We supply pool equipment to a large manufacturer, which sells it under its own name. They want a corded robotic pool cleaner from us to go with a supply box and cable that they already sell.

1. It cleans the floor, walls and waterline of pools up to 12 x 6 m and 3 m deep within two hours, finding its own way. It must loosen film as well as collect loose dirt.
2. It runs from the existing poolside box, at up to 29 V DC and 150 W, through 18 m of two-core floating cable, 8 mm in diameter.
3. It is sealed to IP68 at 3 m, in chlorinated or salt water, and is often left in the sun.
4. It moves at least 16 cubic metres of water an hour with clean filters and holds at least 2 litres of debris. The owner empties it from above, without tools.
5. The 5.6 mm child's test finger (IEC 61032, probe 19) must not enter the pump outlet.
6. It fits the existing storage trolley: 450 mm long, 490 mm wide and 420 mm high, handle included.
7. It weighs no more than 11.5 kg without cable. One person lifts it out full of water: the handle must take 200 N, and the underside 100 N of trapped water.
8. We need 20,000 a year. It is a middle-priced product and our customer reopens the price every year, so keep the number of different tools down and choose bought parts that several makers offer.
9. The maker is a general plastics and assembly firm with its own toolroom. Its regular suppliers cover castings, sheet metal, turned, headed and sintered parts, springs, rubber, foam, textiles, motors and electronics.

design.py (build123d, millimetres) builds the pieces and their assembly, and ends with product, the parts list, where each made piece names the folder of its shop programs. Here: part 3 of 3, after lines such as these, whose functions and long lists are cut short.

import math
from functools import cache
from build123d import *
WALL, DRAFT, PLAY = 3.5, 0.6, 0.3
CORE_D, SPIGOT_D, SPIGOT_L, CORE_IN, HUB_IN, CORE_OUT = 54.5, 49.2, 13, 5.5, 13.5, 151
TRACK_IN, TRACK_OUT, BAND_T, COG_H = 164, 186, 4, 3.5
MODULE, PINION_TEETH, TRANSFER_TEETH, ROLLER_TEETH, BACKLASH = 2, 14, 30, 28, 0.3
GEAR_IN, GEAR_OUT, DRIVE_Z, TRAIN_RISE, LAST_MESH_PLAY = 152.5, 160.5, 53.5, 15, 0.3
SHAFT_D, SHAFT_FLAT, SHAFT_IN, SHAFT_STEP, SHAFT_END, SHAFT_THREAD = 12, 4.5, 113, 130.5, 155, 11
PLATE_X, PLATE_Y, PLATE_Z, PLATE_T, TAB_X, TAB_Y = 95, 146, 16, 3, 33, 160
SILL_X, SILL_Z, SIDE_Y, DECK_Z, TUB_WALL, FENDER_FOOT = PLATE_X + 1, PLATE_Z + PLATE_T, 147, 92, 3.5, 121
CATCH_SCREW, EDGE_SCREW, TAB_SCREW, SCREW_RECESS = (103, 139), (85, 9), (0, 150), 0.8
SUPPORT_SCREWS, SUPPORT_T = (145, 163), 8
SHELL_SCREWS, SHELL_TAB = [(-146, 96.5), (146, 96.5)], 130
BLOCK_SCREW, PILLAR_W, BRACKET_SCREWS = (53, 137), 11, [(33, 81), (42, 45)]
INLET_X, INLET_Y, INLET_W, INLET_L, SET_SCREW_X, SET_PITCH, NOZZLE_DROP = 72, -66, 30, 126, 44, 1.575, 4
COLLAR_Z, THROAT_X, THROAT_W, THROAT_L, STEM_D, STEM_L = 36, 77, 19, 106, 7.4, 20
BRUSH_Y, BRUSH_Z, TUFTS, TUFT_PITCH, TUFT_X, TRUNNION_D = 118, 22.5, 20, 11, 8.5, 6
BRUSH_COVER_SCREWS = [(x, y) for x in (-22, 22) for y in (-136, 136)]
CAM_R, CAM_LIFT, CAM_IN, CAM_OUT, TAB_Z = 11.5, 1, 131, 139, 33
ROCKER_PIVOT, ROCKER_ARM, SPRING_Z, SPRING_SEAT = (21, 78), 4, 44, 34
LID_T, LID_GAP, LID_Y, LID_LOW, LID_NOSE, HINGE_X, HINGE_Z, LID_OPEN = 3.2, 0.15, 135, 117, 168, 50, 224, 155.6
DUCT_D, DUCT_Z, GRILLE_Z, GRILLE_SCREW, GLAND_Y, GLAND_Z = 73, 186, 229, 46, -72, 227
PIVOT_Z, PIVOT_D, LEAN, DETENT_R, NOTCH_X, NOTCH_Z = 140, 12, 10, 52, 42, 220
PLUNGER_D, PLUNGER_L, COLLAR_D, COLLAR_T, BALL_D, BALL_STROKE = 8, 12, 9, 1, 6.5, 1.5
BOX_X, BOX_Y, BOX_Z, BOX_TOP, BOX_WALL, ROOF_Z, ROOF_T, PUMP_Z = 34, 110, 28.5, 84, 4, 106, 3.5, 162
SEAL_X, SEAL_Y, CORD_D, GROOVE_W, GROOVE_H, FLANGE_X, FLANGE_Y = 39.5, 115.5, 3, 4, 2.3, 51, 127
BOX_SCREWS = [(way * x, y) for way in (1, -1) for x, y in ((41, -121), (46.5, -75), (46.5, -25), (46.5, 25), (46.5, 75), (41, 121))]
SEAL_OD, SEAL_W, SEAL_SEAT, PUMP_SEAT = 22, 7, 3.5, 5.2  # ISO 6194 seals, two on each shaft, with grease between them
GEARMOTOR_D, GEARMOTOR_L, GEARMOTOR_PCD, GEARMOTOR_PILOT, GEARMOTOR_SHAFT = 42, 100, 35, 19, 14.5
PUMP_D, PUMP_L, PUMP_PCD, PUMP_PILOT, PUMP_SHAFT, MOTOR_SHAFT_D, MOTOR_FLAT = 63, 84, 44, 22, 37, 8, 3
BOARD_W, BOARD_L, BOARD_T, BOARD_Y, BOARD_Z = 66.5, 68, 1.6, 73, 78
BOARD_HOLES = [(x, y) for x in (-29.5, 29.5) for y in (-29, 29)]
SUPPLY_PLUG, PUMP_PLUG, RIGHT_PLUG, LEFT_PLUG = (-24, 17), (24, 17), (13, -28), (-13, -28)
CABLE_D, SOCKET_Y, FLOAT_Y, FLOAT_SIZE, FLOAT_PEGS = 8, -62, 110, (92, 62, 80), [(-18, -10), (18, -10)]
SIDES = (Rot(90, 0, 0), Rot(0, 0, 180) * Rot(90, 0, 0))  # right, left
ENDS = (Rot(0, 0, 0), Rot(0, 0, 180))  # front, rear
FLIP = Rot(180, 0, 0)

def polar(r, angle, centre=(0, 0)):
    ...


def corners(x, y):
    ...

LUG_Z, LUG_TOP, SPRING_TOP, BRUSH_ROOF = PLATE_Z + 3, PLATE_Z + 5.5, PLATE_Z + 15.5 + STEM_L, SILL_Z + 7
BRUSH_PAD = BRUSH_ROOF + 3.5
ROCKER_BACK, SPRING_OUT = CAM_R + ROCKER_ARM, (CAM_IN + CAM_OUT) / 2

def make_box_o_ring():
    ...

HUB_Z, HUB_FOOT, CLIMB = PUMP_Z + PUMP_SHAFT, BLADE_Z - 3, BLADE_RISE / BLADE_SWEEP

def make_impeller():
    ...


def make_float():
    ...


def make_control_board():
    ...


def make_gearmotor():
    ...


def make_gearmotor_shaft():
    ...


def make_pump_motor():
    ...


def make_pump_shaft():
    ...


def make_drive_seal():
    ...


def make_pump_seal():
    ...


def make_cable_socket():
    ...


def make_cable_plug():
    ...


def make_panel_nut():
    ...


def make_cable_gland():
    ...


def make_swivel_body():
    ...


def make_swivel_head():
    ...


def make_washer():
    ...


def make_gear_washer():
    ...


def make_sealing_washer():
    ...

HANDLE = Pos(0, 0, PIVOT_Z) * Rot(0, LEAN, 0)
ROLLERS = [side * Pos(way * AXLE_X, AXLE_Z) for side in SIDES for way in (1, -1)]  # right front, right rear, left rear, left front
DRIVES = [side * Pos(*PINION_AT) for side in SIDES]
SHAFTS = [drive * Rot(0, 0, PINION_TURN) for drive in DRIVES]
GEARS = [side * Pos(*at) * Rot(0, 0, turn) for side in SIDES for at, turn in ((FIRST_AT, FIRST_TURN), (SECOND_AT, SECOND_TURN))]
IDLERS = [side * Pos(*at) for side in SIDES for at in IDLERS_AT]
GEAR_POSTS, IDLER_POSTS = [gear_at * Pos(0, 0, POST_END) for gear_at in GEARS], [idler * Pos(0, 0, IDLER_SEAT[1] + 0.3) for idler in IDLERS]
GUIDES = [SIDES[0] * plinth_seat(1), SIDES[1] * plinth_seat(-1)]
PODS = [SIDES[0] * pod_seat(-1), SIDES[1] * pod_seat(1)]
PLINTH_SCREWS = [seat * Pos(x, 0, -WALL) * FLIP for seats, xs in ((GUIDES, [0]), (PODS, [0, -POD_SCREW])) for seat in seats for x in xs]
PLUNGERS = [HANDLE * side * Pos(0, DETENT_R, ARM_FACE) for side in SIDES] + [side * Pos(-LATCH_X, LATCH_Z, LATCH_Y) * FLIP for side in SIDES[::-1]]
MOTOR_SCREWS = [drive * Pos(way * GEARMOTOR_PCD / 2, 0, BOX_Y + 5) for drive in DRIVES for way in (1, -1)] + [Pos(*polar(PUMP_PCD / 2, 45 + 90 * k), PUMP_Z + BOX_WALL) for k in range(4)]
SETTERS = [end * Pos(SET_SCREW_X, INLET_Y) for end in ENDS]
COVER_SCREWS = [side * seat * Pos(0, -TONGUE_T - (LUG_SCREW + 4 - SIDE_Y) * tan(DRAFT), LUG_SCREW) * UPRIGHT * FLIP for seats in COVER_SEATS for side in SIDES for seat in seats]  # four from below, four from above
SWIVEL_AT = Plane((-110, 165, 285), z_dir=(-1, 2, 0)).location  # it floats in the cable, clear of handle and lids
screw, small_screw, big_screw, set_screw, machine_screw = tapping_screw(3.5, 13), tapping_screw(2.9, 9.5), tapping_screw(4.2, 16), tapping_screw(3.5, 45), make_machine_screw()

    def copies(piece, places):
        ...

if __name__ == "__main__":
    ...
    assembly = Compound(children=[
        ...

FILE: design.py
        Pos(0, 0, BOX_TOP - GROOVE_H + CORD_D / 2) * make_box_o_ring(),  # Box O-ring-1
        *copies(make_gearmotor(), [drive * Pos(0, 0, BOX_Y) for drive in DRIVES]),  # Gearmotor
        *copies(make_gearmotor_shaft(), [shaft * Pos(0, 0, BOX_Y) for shaft in SHAFTS]),  # Gearmotor shaft
        *copies(make_drive_seal(), [drive * Pos(0, 0, BOX_Y + SEAL_SEAT + k * SEAL_W) for drive in DRIVES for k in (0, 1)]),  # Drive seal
        Pos(0, 0, PUMP_Z) * make_pump_motor(),  # Pump motor-1
        Pos(0, 0, PUMP_Z) * make_pump_shaft(),  # Pump motor shaft-1
        *copies(make_pump_seal(), [Pos(0, 0, PUMP_Z + PUMP_SEAT + k * SEAL_W) for k in (0, 1)]),  # Pump seal
        make_impeller(),  # Impeller-1
        Pos(0, BOARD_Y, BOARD_Z) * make_control_board(),  # Control board-1
        Pos(0, SOCKET_Y, ROOF_Z) * make_cable_socket(),  # Cable socket-1
        Pos(0, SOCKET_Y, ROOF_Z) * make_cable_plug(),  # Cable plug-1
        Pos(0, GLAND_Y, GLAND_Z) * make_cable_gland(),  # Cable gland-1
        SWIVEL_AT * make_swivel_body(),  # Swivel body-1
        SWIVEL_AT * make_swivel_head(),  # Swivel head-1
        *copies(make_panel_nut(), [Pos(0, SOCKET_Y, ROOF_Z - ROOF_T), Pos(0, GLAND_Y, GLAND_Z - WALL)]),  # Panel nut
        *copies(make_float(), [end * Pos(0, FLOAT_Y, ROOF_Z) for end in ENDS]),  # Float
        *copies(make_sealing_washer(), MOTOR_SCREWS),  # Sealing washer
        *copies(machine_screw, [place * Pos(0, 0, 1) for place in MOTOR_SCREWS]),  # Motor screw, thread lock
        *copies(machine_screw, [*[shaft * Pos(0, 0, SHAFT_END + 2.5) for shaft in SHAFTS], Pos(0, 0, HUB_Z + 2.5)]),  # Shaft screw, thread lock
        *copies(small_screw, [Pos(x, BOARD_Y + y, BOARD_Z + BOARD_T) for x, y in BOARD_HOLES]),  # Board screw
        *copies(small_screw, [Pos(x, y, BRUSH_PAD) for x, y in BRUSH_COVER_SCREWS]),  # Brush cover screw
        *copies(screw, [Pos(x, y, BOX_TOP + BOX_WALL) for x, y in BOX_SCREWS]),  # Box screw
        *copies(big_screw, [Pos(*at, BOX_TOP) for at in corners(*BLOCK_SCREW)]),  # Block screw
        *copies(screw, [SIDES[0] * Pos(*at, SIDE_Y) for at in BRACKET_SCREWS]),  # Bracket screw
        *copies(screw, [end * Pos(x, 0, DECK_Z) for end in ENDS for x in SUPPORT_SCREWS]),  # Support screw
        *copies(screw, [side * Pos(*at, SIDE_Y) for side in SIDES for at in SHELL_SCREWS]),  # Shell screw
        *copies(screw, [Pos(*at, PLATE_Z - 3) * FLIP for at in corners(*CATCH_SCREW)]),  # Catch screw
        *copies(screw, [end * Pos(*at, PLATE_Z + SCREW_RECESS) * FLIP for end in ENDS for at in (EDGE_SCREW, TAB_SCREW)]),  # Plate screw
        *copies(screw, [end * Pos(0, GRILLE_SCREW, GRILLE_Z + 2) for end in ENDS]),  # Grille screw
        *copies(make_gear_washer(), GEAR_POSTS),  # Gear washer
        *copies(make_washer(), IDLER_POSTS + PLINTH_SCREWS),  # Washer
        *copies(big_screw, [*[place * Pos(0, 0, 1.2) for place in GEAR_POSTS], *[place * Pos(0, 0, 1) for place in IDLER_POSTS]]),  # Post screw
        *copies(screw, [place * Pos(0, 0, 1) for place in PLINTH_SCREWS]),  # Plinth screw
        *copies(big_screw, COVER_SCREWS),  # Cover screw
        *copies(set_screw, [setter * Pos(0, 0, LUG_Z) * FLIP for setter in SETTERS]),  # Nozzle screw
    ])

    def made(name, material, finish, **more):
        return {name: {"folder": name.lower().replace(" ", "_"), "material": material, "finish": finish, **more}}

    def stainless(name, standard):
        return {name: {"bought": standard, "material": "stainless steel 316", "finish": "stainless steel"}}

    def n(name, *numbers):
        return [f"{name}-{k}" for k in numbers]

    def upto(name, last, first=1):
        return n(name, *range(first, last + 1))

    def at(place, *point):
        return list((place * Pos(*point)).position)

    def way(place, *vector):
        return list((place * Pos(*vector)).position - place.position)

    def put(names, comes_from=None, travel=40, **more):
        return {"put": [names] if isinstance(names, str) else names, **({"from": list(comes_from), "travel": travel} if comes_from else {}), **more}

    def hinge(name, place, axis=(0, 1, 0), on="chassis", **more):
        return {"name": name, "type": "hinge", "on": on, "moves": name, "at": list(place), "axis": list(axis), **more}

    def slide(name, place, axis, travel, on="chassis", **more):
        return {"name": name, "type": "slide", "on": on, "moves": name, "at": list(place), "axis": list(axis), "range": travel, **more}

    def thread(male, d, pitch, z0, z1, x=0, y=0):
        return {"male": male, "d": d, "pitch": pitch, "from": [x, y, z0], "to": [x, y, z1]}

    def flange_threads(pcd, turn):
        return [thread(False, 4, 0.7, 0, -8, *polar(pcd / 2, turn + 90 * k)) for k in range(4)]

    PALE, WHITE, GREY, DARK, BLACK, BLUE = "#cfd1d6 plastic", "#efefef plastic", "#9b9c9f plastic", "#2f2f31 plastic", "#1c1c1c plastic", "#00a0d8 plastic"
    ACETAL = "acetal (POM)"
    GEARMOTOR = "planetary gear motor 42 mm, 24 V, 1.4 A, 51:1, 110 rpm, 1.8 N m, stainless shaft, Hall encoder, suppression capacitors"
    PUMP = "DC pump motor 63 mm, 24 V, 3.6 A, 75 W, 2800 rpm, 0.25 N m, two ball bearings, ground stainless shaft, thermal switch, suppression capacitors"
    PLUNGER = "smooth ball plunger with collar, 8 x 12, stainless, 15 to 30 N"
    SWIVEL = "floating in-line cable swivel with slip ring and two cable clamps, 2 poles, 30 V, 8 A, IP68"
    UP, DOWN, OUT, IN = (0, 0, 1), (0, 0, -1), [(0, -1, 0), (0, 1, 0)], [(0, 1, 0), (0, -1, 0)]
    SIDE_NAMES, END_NAMES, ROLLER_NAMES = ("right", "left"), ("front", "rear"), ("right track", "right rear roller", "left track", "left front roller")
    PLUNGER_NAMES = ("right handle ball", "left handle ball", "front lid ball", "rear lid ball")
    IDLER_NAMES = ("right front idler", "right rear idler", "left rear idler", "left front idler")
    FORWARD = way(HANDLE, 1, 0, 0)

    pieces = {
        **made("Chassis", "ASA", DARK), **made("Bottom plate", "ASA", WHITE), **made("Top shell", "ASA", "#e4e5ea plastic"), **made("Side cover", "ASA", PALE),
        **made("Guide wheel", ACETAL, "#85868a plastic"), **made("Guide wheel cap", "ASA", GREY), **made("Corner pod", "ASA", "#b4b5b9 plastic"),
        **made("Handle arm A", "ASA", "#bfc2c8 plastic"), **made("Handle arm B", "ASA", "#bfc2c8 plastic"), **made("Handle facing", "ASA", BLUE), **made("Handle grip", "ASA", "#b4b8bf plastic"),
        **made("Filter lid", "ASA", BLUE), **made("Lid window", "PC", "clear"), **made("Outlet grille", "ASA", GREY),
        **made("Filter basket", "PP-GF30", WHITE), **made("Basket cover", "PP", GREY),
        **made("Filter fabric", "fabric", "white fabric"),  # polypropylene microfibre, which fuses with its frame
        **made("Inlet flap", "rubber EPDM", "grey rubber"), **made("Drain flap", "rubber EPDM", "black rubber"),
        **made("Intake nozzle", "ASA", "#b9babc plastic"),
        **made("Nozzle spring", "stainless steel 304", "stainless steel"), **made("Rocker spring", "stainless steel 304", "stainless steel"),
        **made("Corner catch A", ACETAL, WHITE), **made("Corner catch B", ACETAL, WHITE),
        **made("Brush spine", "PVC", "#c4166c plastic"), **made("Brush cover", "ASA", WHITE),
        **made("Brush bristles", "TPE", "#cfcfcf plastic"),
        **made("Cam", "sintered stainless steel", "stainless steel"), **made("Rocker", ACETAL, WHITE), **made("Rocker bracket", "PBT-GF30", BLACK),
        **made("Track", "TPU", "#a2a2a4 rubber"), **made("Track wheel", ACETAL, DARK), **made("Roller core", "PP-GF30", BLACK),
        **made("Foam sleeve", "foam", "#48484a foam"),  # PVA foam
        **made("Wheel bushing", ACETAL, WHITE), **made("Hub disc", ACETAL, "#58595c plastic"), **made("Axle", "stainless steel 316", "stainless steel"), **made("Roller support", ACETAL, BLACK), **made("Idler", ACETAL, "#b4b5b9 plastic"),
        **made("Transfer gear", ACETAL, DARK), **made("Gear sleeve", "stainless steel 316", "stainless steel"), **made("Pinion", ACETAL, DARK), **made("Shaft bush", "HDPE", BLACK),
        **made("Drive shaft", "stainless steel 316", "stainless steel", threads=[thread(False, 4, 0.7, SHAFT_END, SHAFT_END - SHAFT_THREAD)]),
        **made("Motor box", "PBT-GF30", BLACK), **made("Motor box lid", "PBT-GF30", BLACK), **made("Impeller", "PP-GF30", "#e8dcae plastic"),
        **made("Control board", "FR4", "green"),
        **made("Float", "foam", "white foam"), **made("Side float", "foam", "white foam"), **made("Roller float", "foam", "white foam"),  # closed-cell bead foam of 150 g a litre
        "Gearmotor": {"bought": GEARMOTOR, "material": "steel", "finish": "zinc steel", "grams": 560, "threads": flange_threads(GEARMOTOR_PCD, 0)},
        "Gearmotor shaft": {"bought": GEARMOTOR, "material": "stainless steel 316", "finish": "stainless steel", "grams": 9},
        "Pump motor": {"bought": PUMP, "material": "steel", "finish": "blackened steel", "grams": 1100, "threads": flange_threads(PUMP_PCD, 45)},
        "Pump motor shaft": {"bought": PUMP, "material": "stainless steel 316", "finish": "stainless steel", "grams": 17, "threads": [thread(False, 4, 0.7, PUMP_SHAFT, PUMP_SHAFT - SHAFT_THREAD)]},

        "Drive seal": {"bought": "rotary shaft seal 12 x 22 x 7, type A, nbr, stainless spring, greased", "material": "rubber NBR", "finish": "black rubber", "grams": 4.1},
        "Pump seal": {"bought": "rotary pressure shaft seal 8 x 22 x 7, short lip for 1 bar at 3000 rpm, nbr, stainless spring, greased", "material": "rubber NBR", "finish": "black rubber", "grams": 5.1},
        "Box O-ring": {"bought": "O-ring, cord 3 mm, 603 mm round, NBR", "material": "rubber NBR", "finish": "black rubber", "grams": 5},
        "Sealing washer": {"bought": "bonded sealing washer M4, 4.1 x 8 x 1, stainless and NBR", "material": "stainless steel 316", "finish": "stainless steel", "grams": 0.2},
        "Cable socket": {"bought": "sealed panel socket, 2 poles, 30 V, 10 A, M16 x 1.5, IP68, with flange gasket", "material": "PA6", "finish": BLACK, "grams": 10, "threads": [thread(True, 16, 1.5, -12, 0), thread(True, 16, 1.5, 3, 14)]},
        "Cable plug": {"bought": "sealed keyed cable plug, 2 poles, 30 V, 10 A, IP68, with screw terminals and gland", "material": "PA6", "finish": WHITE, "grams": 12, "threads": [thread(False, 16, 1.5, 3, 14)]},
        "Cable gland": {"bought": "cable gland M16 x 1.5, nylon, long thread, with strain relief, for cable 5 to 10 mm", "material": "PA6", "finish": GREY, "grams": 7, "threads": [thread(True, 16, 1.5, -10, 0)]},
        "Swivel body": {"bought": SWIVEL, "material": ACETAL, "finish": GREY, "grams": 22},
        "Swivel head": {"bought": SWIVEL, "material": ACETAL, "finish": GREY, "grams": 14},
        "Panel nut": {"bought": "locknut M16 x 1.5, nylon", "material": "PA6", "finish": BLACK, "grams": 1, "threads": [thread(False, 16, 1.5, 0, -4)]},
        "Plunger body": {"bought": PLUNGER, "material": "stainless steel 316", "finish": "stainless steel", "grams": 2.2},
        "Plunger ball": {"bought": PLUNGER, "material": "stainless steel 316", "finish": "stainless steel", "grams": 1.1},
        "Washer": {"bought": "large washer ISO7093 M4, 12 x 1, A4", "material": "stainless steel 316", "finish": "stainless steel", "grams": 0.8},
        "Gear washer": {"bought": "large washer ISO7093 M5, 15 x 1.2, A4", "material": "stainless steel 316", "finish": "stainless steel", "grams": 1.5},
        "Hinge pin": {"bought": "grooved pin 3 x 12, half-length grooves, ISO 8745, A4", "material": "stainless steel 316", "finish": "stainless steel", "grams": 0.7},
        **stainless("Motor screw, thread lock", "ISO7380 M4x12"), **stainless("Shaft screw, thread lock", "ISO7380 M4x12"),
        **stainless("Board screw", "TAPPING 2.9x9.5"), **stainless("Brush cover screw", "TAPPING 2.9x9.5"), **stainless("Post screw", "TAPPING 4.2x16"), **stainless("Nozzle screw", "TAPPING 3.5x45"),
        **stainless("Cover screw", "TAPPING 4.2x16"), **stainless("Block screw", "TAPPING 4.2x16"),
        **{k: v for name in ("Box", "Bracket", "Support", "Shell", "Catch", "Plate", "Grille", "Plinth") for k, v in stainless(f"{name} screw", "TAPPING 3.5x13").items()},
    }

    bodies = {"chassis": ["Chassis-1"], "impeller": ["Impeller-1", "Pump motor shaft-1", "Shaft screw, thread lock-3"], "rocker": ["Rocker-1"], "brush": ["Brush spine-1", "Brush bristles-1"], "swivel": ["Swivel head-1"],
              "handle": ["Handle grip-1", *[f"{name}-{k}" for name in ("Handle arm A", "Handle arm B", "Handle facing", "Plunger body") for k in (1, 2)]]}
    joins = [["Brush bristles-1", "Brush spine-1", "glue"], *[[seal, "Motor box-1", "press"] for seal in upto("Drive seal", 4)], *[[seal, "Motor box lid-1", "press"] for seal in upto("Pump seal", 2)]]
    joints = [hinge("impeller", (0, 0, HUB_Z), UP), hinge("swivel", at(SWIVEL_AT, 0, 0, 10), way(SWIVEL_AT, 0, 0, 1)),
              hinge("rocker", at(SIDES[0], *ROCKER_PIVOT, SPRING_OUT), range=[-3, 3]), hinge("brush", (0, 0, BRUSH_Z), range=[-12, 12]),
              hinge("handle", (0, 0, PIVOT_Z), range=[-2 * LEAN, 0], holds_by=["Plunger ball-1", "Side cover-1"])]
    couples = [{"follows": "brush", "drive": "rocker", "ratio": (TAB_Z - ROCKER_PIVOT[1]) / (TAB_Z - BRUSH_Z), "between": ["Brush spine-1", "Rocker-1"]}]  # no gears: the tab slides in the rocker's groove
    followers = [{"joint": "rocker", "between": ["Rocker-1", "Cam-1"], "toward": 1}]
    for k, (name, roller) in enumerate(zip(ROLLER_NAMES, ROLLERS), 1):
        bodies[name] = [f"Track wheel-{k}", f"Roller core-{k}", f"Roller float-{k}", f"Foam sleeve-{k}", f"Wheel bushing-{k}", f"Hub disc-{k}"]
        joints.append(hinge(name, at(roller, 0, 0, CORE_OUT)))
        joins += [[f"Foam sleeve-{k}", f"Roller core-{k}", "press"], [f"Hub disc-{k}", f"Track wheel-{k}", "snap"], [f"Wheel bushing-{k}", f"Roller core-{k}", "snap"],
                  [f"Side float-{k}", "Top shell-1", "press"], [f"Roller float-{k}", f"Roller core-{k}", "press"]]
    for k, (name, idler) in enumerate(zip(IDLER_NAMES, IDLERS), 1):
        side = (k + 1) // 2
        bodies[name] = [f"Idler-{k}"]
        joints.append(hinge(name, at(idler, 0, 0, TRACK_IN + 10)))
        couples.append({"follows": name, "drive": ROLLER_NAMES[2 * side - 2], "between": [f"Idler-{k}", f"Track wheel-{2 * side - 1}"], "belt": f"Track-{side}"})
    for k, side in enumerate(SIDE_NAMES, 1):
        first, second, wheel = f"Transfer gear-{2 * k - 1}", f"Transfer gear-{2 * k}", f"Track wheel-{2 * k - 1}"
        bodies |= {f"{side} pinion": [f"Pinion-{k}", f"Drive shaft-{k}", f"Gearmotor shaft-{k}", f"Shaft screw, thread lock-{k}", *["Cam-1"] * (k == 1)], f"{side} first gear": [first], f"{side} second gear": [second],
                   f"{side} guide wheel": [f"Guide wheel-{k}"]}
        joints += [hinge(f"{side} pinion", at(DRIVES[k - 1], 0, 0, GEAR_IN)), hinge(f"{side} first gear", at(GEARS[2 * k - 2], 0, 0, GEAR_IN)), hinge(f"{side} second gear", at(GEARS[2 * k - 1], 0, 0, GEAR_IN)),
                   hinge(f"{side} guide wheel", at(GUIDES[k - 1], 0, 0, 4), way(GUIDES[k - 1], 0, 0, 1))]
        couples += [{"follows": f"{side} second gear", "drive": f"{side} track", "ratio": -ROLLER_TEETH / TRANSFER_TEETH, "between": [second, wheel]},
                    {"follows": f"{side} first gear", "drive": f"{side} second gear", "ratio": -1, "between": [first, second]},
                    {"follows": f"{side} pinion", "drive": f"{side} first gear", "ratio": -TRANSFER_TEETH / PINION_TEETH, "between": [f"Pinion-{k}", first]},
                    {"follows": ROLLER_NAMES[2 * k - 1], "drive": f"{side} track", "between": [f"Track wheel-{2 * k}", wheel], "belt": f"Track-{k}"}]
        joins += [[f"Drive shaft-{k}", f"Gearmotor shaft-{k}", "glue"],  # the flat drives; retaining compound takes up its play, and the side cover keeps the shaft in
                  [f"Drain flap-{k}", "Chassis-1", "snap"], [f"Float-{k}", "Motor box lid-1", "press"], [f"Handle arm A-{k}", f"Handle arm B-{k}", "weld"],
                  ["Handle grip-1", f"Handle arm A-{k}", "glue"], ["Handle grip-1", f"Handle arm B-{k}", "glue"], [f"Handle facing-{k}", f"Handle arm A-{k}", "glue"], [f"Handle facing-{k}", f"Handle arm B-{k}", "glue"],
                  [f"Plunger body-{k}", f"Handle arm A-{k}", "glue"]]
    for k, (end, place) in enumerate(zip(END_NAMES, ENDS), 1):
        clear = {"handle": -2 * LEAN} if end == "front" else {}
        bodies |= {f"{end} lid": [f"Filter lid-{k}", f"Lid window-{k}"], f"{end} basket": [f"Filter basket-{k}", f"Basket cover-{k}", f"Inlet flap-{k}", *n("Filter fabric", 2 * k - 1, 2 * k)],
                   f"{end} nozzle": [f"Intake nozzle-{k}"], f"{end} nozzle screw": [f"Nozzle screw-{k}"]}
        joints += [hinge(f"{end} lid", at(place, HINGE_X, 0, HINGE_Z), way(place, 0, -1, 0), range=[0, LID_OPEN], after=clear, holds_by=[f"Plunger ball-{k + 2}", f"Filter lid-{k}"]),
                   slide(f"{end} basket", at(place, THROAT_X, 0, COLLAR_Z), UP, [0, 200], after={**clear, f"{end} lid": LID_OPEN}, comes_out=True, holds_by="hand"),  # it falls back on its seat, and the shut lid keeps it there
                   slide(f"{end} nozzle", at(place, INLET_X, INLET_Y, LUG_Z), UP, [-NOZZLE_DROP, 0]),
                   {**hinge(f"{end} nozzle screw", at(SETTERS[k - 1], 0, 0, SPRING_TOP), UP, range=[-360 * NOZZLE_DROP / SET_PITCH, 0]), "type": "screw", "pitch": SET_PITCH}]  # turned further, it comes out
        followers.append({"joint": f"{end} nozzle", "between": [f"Intake nozzle-{k}", f"Nozzle screw-{k}"], "toward": -1})
        joins += [[f"Lid window-{k}", f"Filter lid-{k}", "glue"], [f"Basket cover-{k}", f"Filter basket-{k}", "snap"], [f"Inlet flap-{k}", f"Filter basket-{k}", "snap"], [f"Plunger body-{k + 2}", "Top shell-1", "glue"],
                  *[[f"Filter basket-{k}", fabric, "overmould"] for fabric in n("Filter fabric", 2 * k - 1, 2 * k)], *[[pin, "Top shell-1", "press"] for pin in n("Hinge pin", 2 * k - 1, 2 * k)]]
    for k, (name, plunger, pressed_on) in enumerate(zip(PLUNGER_NAMES, PLUNGERS, upto("Side cover", 2) + upto("Filter lid", 2)), 1):
        bodies[name] = [f"Plunger ball-{k}"]
        joints.append(slide(name, at(plunger, 0, 0, 0), way(plunger, 0, 0, -1), [0, BALL_STROKE], "handle" if k < 3 else "chassis"))
        followers.append({"joint": name, "between": [f"Plunger ball-{k}", pressed_on], "toward": -1})

    def on_each_side(name, each, travel=40, first=1):
        return [put(upto(name, first + each * (k + 1) - 1, first + each * k), OUT[k], travel) for k in (0, 1)]

    def cover_steps(k):
        guide, pod = GUIDES[k - 1], PODS[k - 1]
        return [put(f"Side cover-{k}"), put(f"Guide wheel-{k}", way(guide, 0, 0, 1)), put(f"Guide wheel cap-{k}", way(guide, 0, 0, 1)), put(f"Corner pod-{k}", way(pod, 0, 0, 1)),
                put(n("Washer", 4 + k, 5 + 2 * k, 6 + 2 * k), way(guide, 0, 0, -1), 20), put(n("Plinth screw", k, 1 + 2 * k, 2 + 2 * k), way(guide, 0, 0, -1), 20)]

    def roller_steps(k):
        return [put(f"Roller core-{k}"), put(f"Wheel bushing-{k}", IN[k > 2], 20), put(f"Roller float-{k}", OUT[k > 2], 130), put(f"Foam sleeve-{k}", IN[k > 2], 150)]

    def basket_steps(k):
        return [put(n("Filter fabric", 2 * k - 1, 2 * k)), put(f"Filter basket-{k}", DOWN, 120), put(f"Inlet flap-{k}", UP, 120), put(f"Basket cover-{k}", UP)]  # the frame is moulded round the fabric

    order = [
        {"group": "box lid", "steps": [put("Motor box lid-1"), put("Pump seal-1", UP), put("Pump seal-2", UP), put(["Pump motor-1", "Pump motor shaft-1"], DOWN, 130), put(upto("Sealing washer", 8, 5), UP), put(upto("Motor screw, thread lock", 8, 5), UP),
                                       put("Cable socket-1", UP), put("Panel nut-1", DOWN)]},
        {"group": "motor block", "steps": [
            put("Motor box-1"), *[put(f"Drive seal-{k}", OUT[k > 2]) for k in (1, 2, 3, 4)],
            *[put([f"Gearmotor-{k}", f"Gearmotor shaft-{k}"], path=[[0, IN[k - 1][1] * (GEARMOTOR_SHAFT + 1), 0], [0, 0, 70]]) for k in (2, 1)],
            *on_each_side("Sealing washer", 2), *on_each_side("Motor screw, thread lock", 2), *on_each_side("Drive shaft", 1, 50), put("Cam-1", OUT[0]), put("Control board-1", UP), put(upto("Board screw", 4), UP),
            put("Box O-ring-1", UP), put("@box lid", UP, 60), put(upto("Box screw", 12), UP), put("Impeller-1", UP), put("Shaft screw, thread lock-3", UP), put(upto("Float", 2), UP)]},
        {"group": "rocker", "steps": [put("Rocker bracket-1"), put("Rocker-1", OUT[0]), put("Rocker spring-1", OUT[0])]},
        {"group": "top shell", "steps": [put("Top shell-1"), put("Cable gland-1", UP), put("Panel nut-2", DOWN), put("Outlet grille-1", UP), put(upto("Grille screw", 2), UP),
                                         *[put([f"Plunger body-{k}", f"Plunger ball-{k}"], IN[k == 3], 22) for k in (3, 4)]]},
        {"group": "handle", "steps": [put("Handle arm B-1"), put("Handle grip-1", FORWARD), put("Handle arm A-2", way(HANDLE, -1, 0, 0)), *[put([f"Plunger body-{k}", f"Plunger ball-{k}"], FORWARD) for k in (1, 2)],
                                      put(["Handle arm A-1", "Handle arm B-2"], FORWARD), *[put(f"Handle facing-{k}", way(HANDLE * ENDS[k - 1], 0, -1, 1)) for k in (1, 2)]]},
        {"group": "bottom plate", "steps": [put("Bottom plate-1"), {"group": "brush", "steps": [put("Brush spine-1"), put("Brush bristles-1", UP)]}, put("@brush", UP), put("Brush cover-1", UP), put(upto("Brush cover screw", 4), UP),
                                            put(upto("Nozzle spring", 2), DOWN), put(upto("Intake nozzle", 2), DOWN), put(upto("Nozzle screw", 2), DOWN)]},
        *[{"group": f"roller {k}", "steps": roller_steps(k)} for k in (1, 2, 3, 4)],
        *[{"group": f"{what} {k}", "steps": steps(k)} for k in (1, 2) for what, steps in (("cover", cover_steps), ("basket", basket_steps), ("lid", lambda k: [put(f"Filter lid-{k}"), put(f"Lid window-{k}", DOWN)]))],
        put("Chassis-1"), put(upto("Roller support", 2), DOWN), put(upto("Support screw", 4), UP), *on_each_side("Drain flap", 1),
        put("@rocker", IN[0]), put(upto("Bracket screw", 2), OUT[0]), put("@motor block", UP, 100), put(upto("Block screw", 4), UP), *on_each_side("Shaft bush", 1), *on_each_side("Pinion", 1), *on_each_side("Shaft screw, thread lock", 1),
        put("Cable plug-1", UP), put("@top shell", UP, 130), *on_each_side("Shell screw", 2),  # the shell slides down the plugged-in cable, and the gland is then tightened
        put(upto("Axle", 2), OUT[0], 210), *[put(f"@roller {k}", OUT[k > 2], 200) for k in (1, 2, 3, 4)],
        *on_each_side("Gear sleeve", 2), *[put(f"Transfer gear-{k}", OUT[k > 2]) for k in (1, 2, 3, 4)], *on_each_side("Idler", 2),
        *on_each_side("Gear washer", 2), *on_each_side("Washer", 2), *on_each_side("Post screw", 2), *on_each_side("Post screw", 2, first=5),
        *on_each_side("Track wheel", 2, 65), *on_each_side("Track", 1),  # stretched over the wheels and the idlers' flanges
        *on_each_side("Hub disc", 2), *on_each_side("Side float", 2),
        put("@handle", way(HANDLE, 0, 0, 1), 130), put("@cover 1", OUT[0], 60), put("@cover 2", OUT[1], 60),
        put(upto("Cover screw", 4), DOWN), put(upto("Cover screw", 8, 5), UP),
        put("@bottom plate", DOWN, 60), put(upto("Plate screw", 4), DOWN), put(upto("Corner catch A", 2) + upto("Corner catch B", 2), DOWN), put(upto("Catch screw", 4), DOWN),
        *[put(f"@basket {k}", path=[[0, 0, 135], way(ENDS[k - 1], 20, 0, 60), way(ENDS[k - 1], 100, 0, 0)]) for k in (1, 2)],
        *[put(f"@lid {k}", path=[[0, 0, 30], way(ENDS[k - 1], 120, 0, 10)], aside={f"Plunger ball-{k + 2}": way(PLUNGERS[k + 1], 0, 0, -BALL_STROKE)}) for k in (1, 2)],
        put(n("Hinge pin", 1, 4), IN[0], 18), put(n("Hinge pin", 2, 3), IN[1], 18), put(["Swivel body-1", "Swivel head-1"], UP),
    ]

    def lead(d, finish, *stations):
        return {"d": d, "finish": finish, "through": [["chassis", list(point), list(heading)] for point, heading in stations]}

    def on_board(plug, dx=0):
        return (plug[0] + dx, BOARD_Y + plug[1], BOARD_Z + BOARD_T + 9), DOWN

    def gearmotor_lead(side, plug, place, colour):
        x, z = plug[0] + 2 * place, DRIVE_Z - 1.5 * side * place
        return lead(1.1, f"{colour} plastic", ((side * GEARMOTOR_D / 2, -side * ENCODER_Y, z), (side, 0, 0)), ((side * 28, 8 - side * ENCODER_Y, z), AHEAD), ((side * 25 + 1.3 * place, 33, z + 13), (-side * 0.5, 0.2, 1)),
                    ((x, 35, 88), UP), ((x, 40, OVER_BOARD - 3), AHEAD), on_board(plug, 2.5 * place))

    AHEAD, ENCODER_Y, OVER_BOARD = (0, 1, 0), BOX_Y - GEARMOTOR_L + 4.5, ROOF_Z - ROOF_T - 3.5

    # Supply: 29 V, 5.2 A at most, from the poolside box, whose switch is the stop; floating cable (1.5 mm2), swivel (8 A), gland, plug and socket (10 A), then J1.
    # Inlet: a transistor that blocks a reversed supply, a thermal fuse (a limited supply can't blow a plain one), TVS, and a shunt whose comparator holds the inlet to 5.1 A by chopping the pump.
    # Rails: motor rail 29 V, pulsed down to 24 V; 5 V, 0.1 A from a step-down converter for the encoders, the gate driver and the comparators; 3.3 V, 0.05 A for controller and gyroscope.
    # Right and left gear motor, 1.4 A, 2.5 A at peak: a DRV8871 bridge each, with its own current limit and two Hall inputs, by six leads from J3 and from J4.
    # Pump motor, 3.6 A, 7.2 A at peak as it starts: MOSFET with freewheel diode, and a shunt with comparator, which also tells a full filter and a dry run, by two leads from J2. No brakes, no fans.
    # Cleaning takes 86 W for the pump, 25 W for the tracks, 3 W on the board and 8 W in the cable, 4.2 A in all. With both tracks at their rating the pump gives way by 8% of its speed;
    # at their peak they take 4.5 A at most, so the supply holds.
    cables = [
        # The first 0.5 m of the 18 m of floating cable
        lead(CABLE_D, "grey rubber", ((0, SOCKET_Y, ROOF_Z + 38), UP), ((0, GLAND_Y, GLAND_Z - 12), UP), ((0, GLAND_Y, GLAND_Z + 26), UP)),
        lead(CABLE_D, "grey rubber", ((0, GLAND_Y, GLAND_Z + 24), UP), ((-35, GLAND_Y + 15, GLAND_Z + 64), (-1, 0.7, 0)), ((-80, 50, GLAND_Z + 62), (-0.15, 1, 0)),
             *[(at(SWIVEL_AT, 0, 0, out), way(SWIVEL_AT, 0, 0, 1)) for out in (-20, -5)]),
        {"d": CABLE_D, "finish": "grey rubber", "through": [["swivel", at(SWIVEL_AT, 0, 0, out), way(SWIVEL_AT, 0, 0, 1)] for out in (20, 80)]},
        *[lead(1.8, colour, ((dx, SOCKET_Y, ROOF_Z - 16), DOWN), ((-14, SOCKET_Y + 8 + dx, 79), (-1, 0.6, -0.3)), ((-28 + dx / 2, -28, 72), AHEAD), ((-28 + dx / 2, 18, 72), AHEAD), ((-24 + dx, 35, 88), UP),
               ((-24 + dx, 52, OVER_BOARD), AHEAD), ((-24 + dx, 78, OVER_BOARD), AHEAD), on_board(SUPPLY_PLUG, dx * 2 / 3)) for dx, colour in ((-3, "red plastic"), (3, "black plastic"))],
        *[lead(1.8, colour, ((23 + dx, 8, PUMP_Z - PUMP_L + 3), DOWN), ((24 + dx, 21, 72), AHEAD), ((24 + dx, 35, 88), UP), ((24 + dx, 52, OVER_BOARD), AHEAD), ((24 + dx, 78, OVER_BOARD), AHEAD), on_board(PUMP_PLUG, dx))
          for dx, colour in ((-2, "red plastic"), (2, "black plastic"))],
        *[gearmotor_lead(side, plug, k - 2.5, colour) for side, plug in ((1, RIGHT_PLUG), (-1, LEFT_PLUG)) for k, colour in enumerate(("red", "black", "white", "green", "yellow", "blue"))],
    ]

    product = {
        "name": "Robotic pool cleaner, corded, tracked", "yearly": 20000, "pieces": pieces, "bodies": bodies, "joins": joins, "joints": joints, "couples": couples, "followers": followers,
        "springs": [{"copy": "Rocker spring-1", "from": ["chassis", at(SIDES[0], SPRING_SEAT, SPRING_Z, SPRING_OUT)], "to": ["rocker", at(SIDES[0], ROCKER_BACK, SPRING_Z, SPRING_OUT)]},
                    *[{"copy": f"Nozzle spring-{k}", "from": ["chassis", at(SETTERS[k - 1], 0, 0, SPRING_TOP)], "to": [f"{end} nozzle", at(SETTERS[k - 1], 0, 0, LUG_TOP + STEM_L)]} for k, end in enumerate(END_NAMES, 1)]],
        "stops": [{"joint": "handle", "at": 0, "between": ["Handle arm A-1", "Side cover-1"]}, {"joint": "handle", "at": -2 * LEAN, "between": ["Handle arm B-1", "Side cover-1"]},
                  *[{"joint": f"{end} lid", "at": angle, "between": [f"Filter lid-{k}", rest]} for k, end in enumerate(END_NAMES, 1) for angle, rest in ((0, "Top shell-1"), (LID_OPEN, f"Handle arm A-{k}"))]],
        # Estimated ratings: 2:1 after the gear motor, with a quarter lost in the wet gears and their bearings; the bridge's current limit sets the peak
        "drives": [*[{"joint": f"{side} track", "by": [f"Gearmotor-{k}", f"Gearmotor shaft-{k}"], "rated": 2.7, "peak": 5, "speed": 330} for k, side in enumerate(SIDE_NAMES, 1)],
                   {"joint": "impeller", "by": ["Pump motor-1", "Pump motor shaft-1"], "rated": 0.25, "peak": 0.5, "speed": 16800}],
        "rolls": {"along": [1, 0, 0], "wheels": [[name, f"Foam sleeve-{k}"] for k, name in enumerate(ROLLER_NAMES, 1)], "driven_by": "right track"},
        "cables": cables, "order": order,
        "show": [{"move": {"right track": 360, "left track": 360, "impeller": 1800}, "seconds": 1.6, "steady": True},
                 {"move": {"right track": 180, "left track": 540, "impeller": 2880, "handle": -2 * LEAN, "swivel": 90}, "seconds": 1, "steady": True},
                 {"move": {"right track": 0, "left track": 360, "impeller": 3960}, "seconds": 1, "steady": True},
                 {"move": {"front lid": LID_OPEN}, "seconds": 0.9}, {"move": {"front basket": 150}, "seconds": 0.7}, {"move": {"front basket": 0}, "seconds": 0.6}, {"move": {"front lid": 0}, "seconds": 0.6}],
        "spec": {"grams": 10150, "size": [391, 430, None], "volts": 29, "watts": 150, "ip": 68, "depth_m": 3,
                 "loads": [{"on": "Handle grip-1", "newtons": 200, "way": way(HANDLE, 0, 0, 1)}, {"on": "Bottom plate-1", "newtons": 100, "way": DOWN}]},
    }
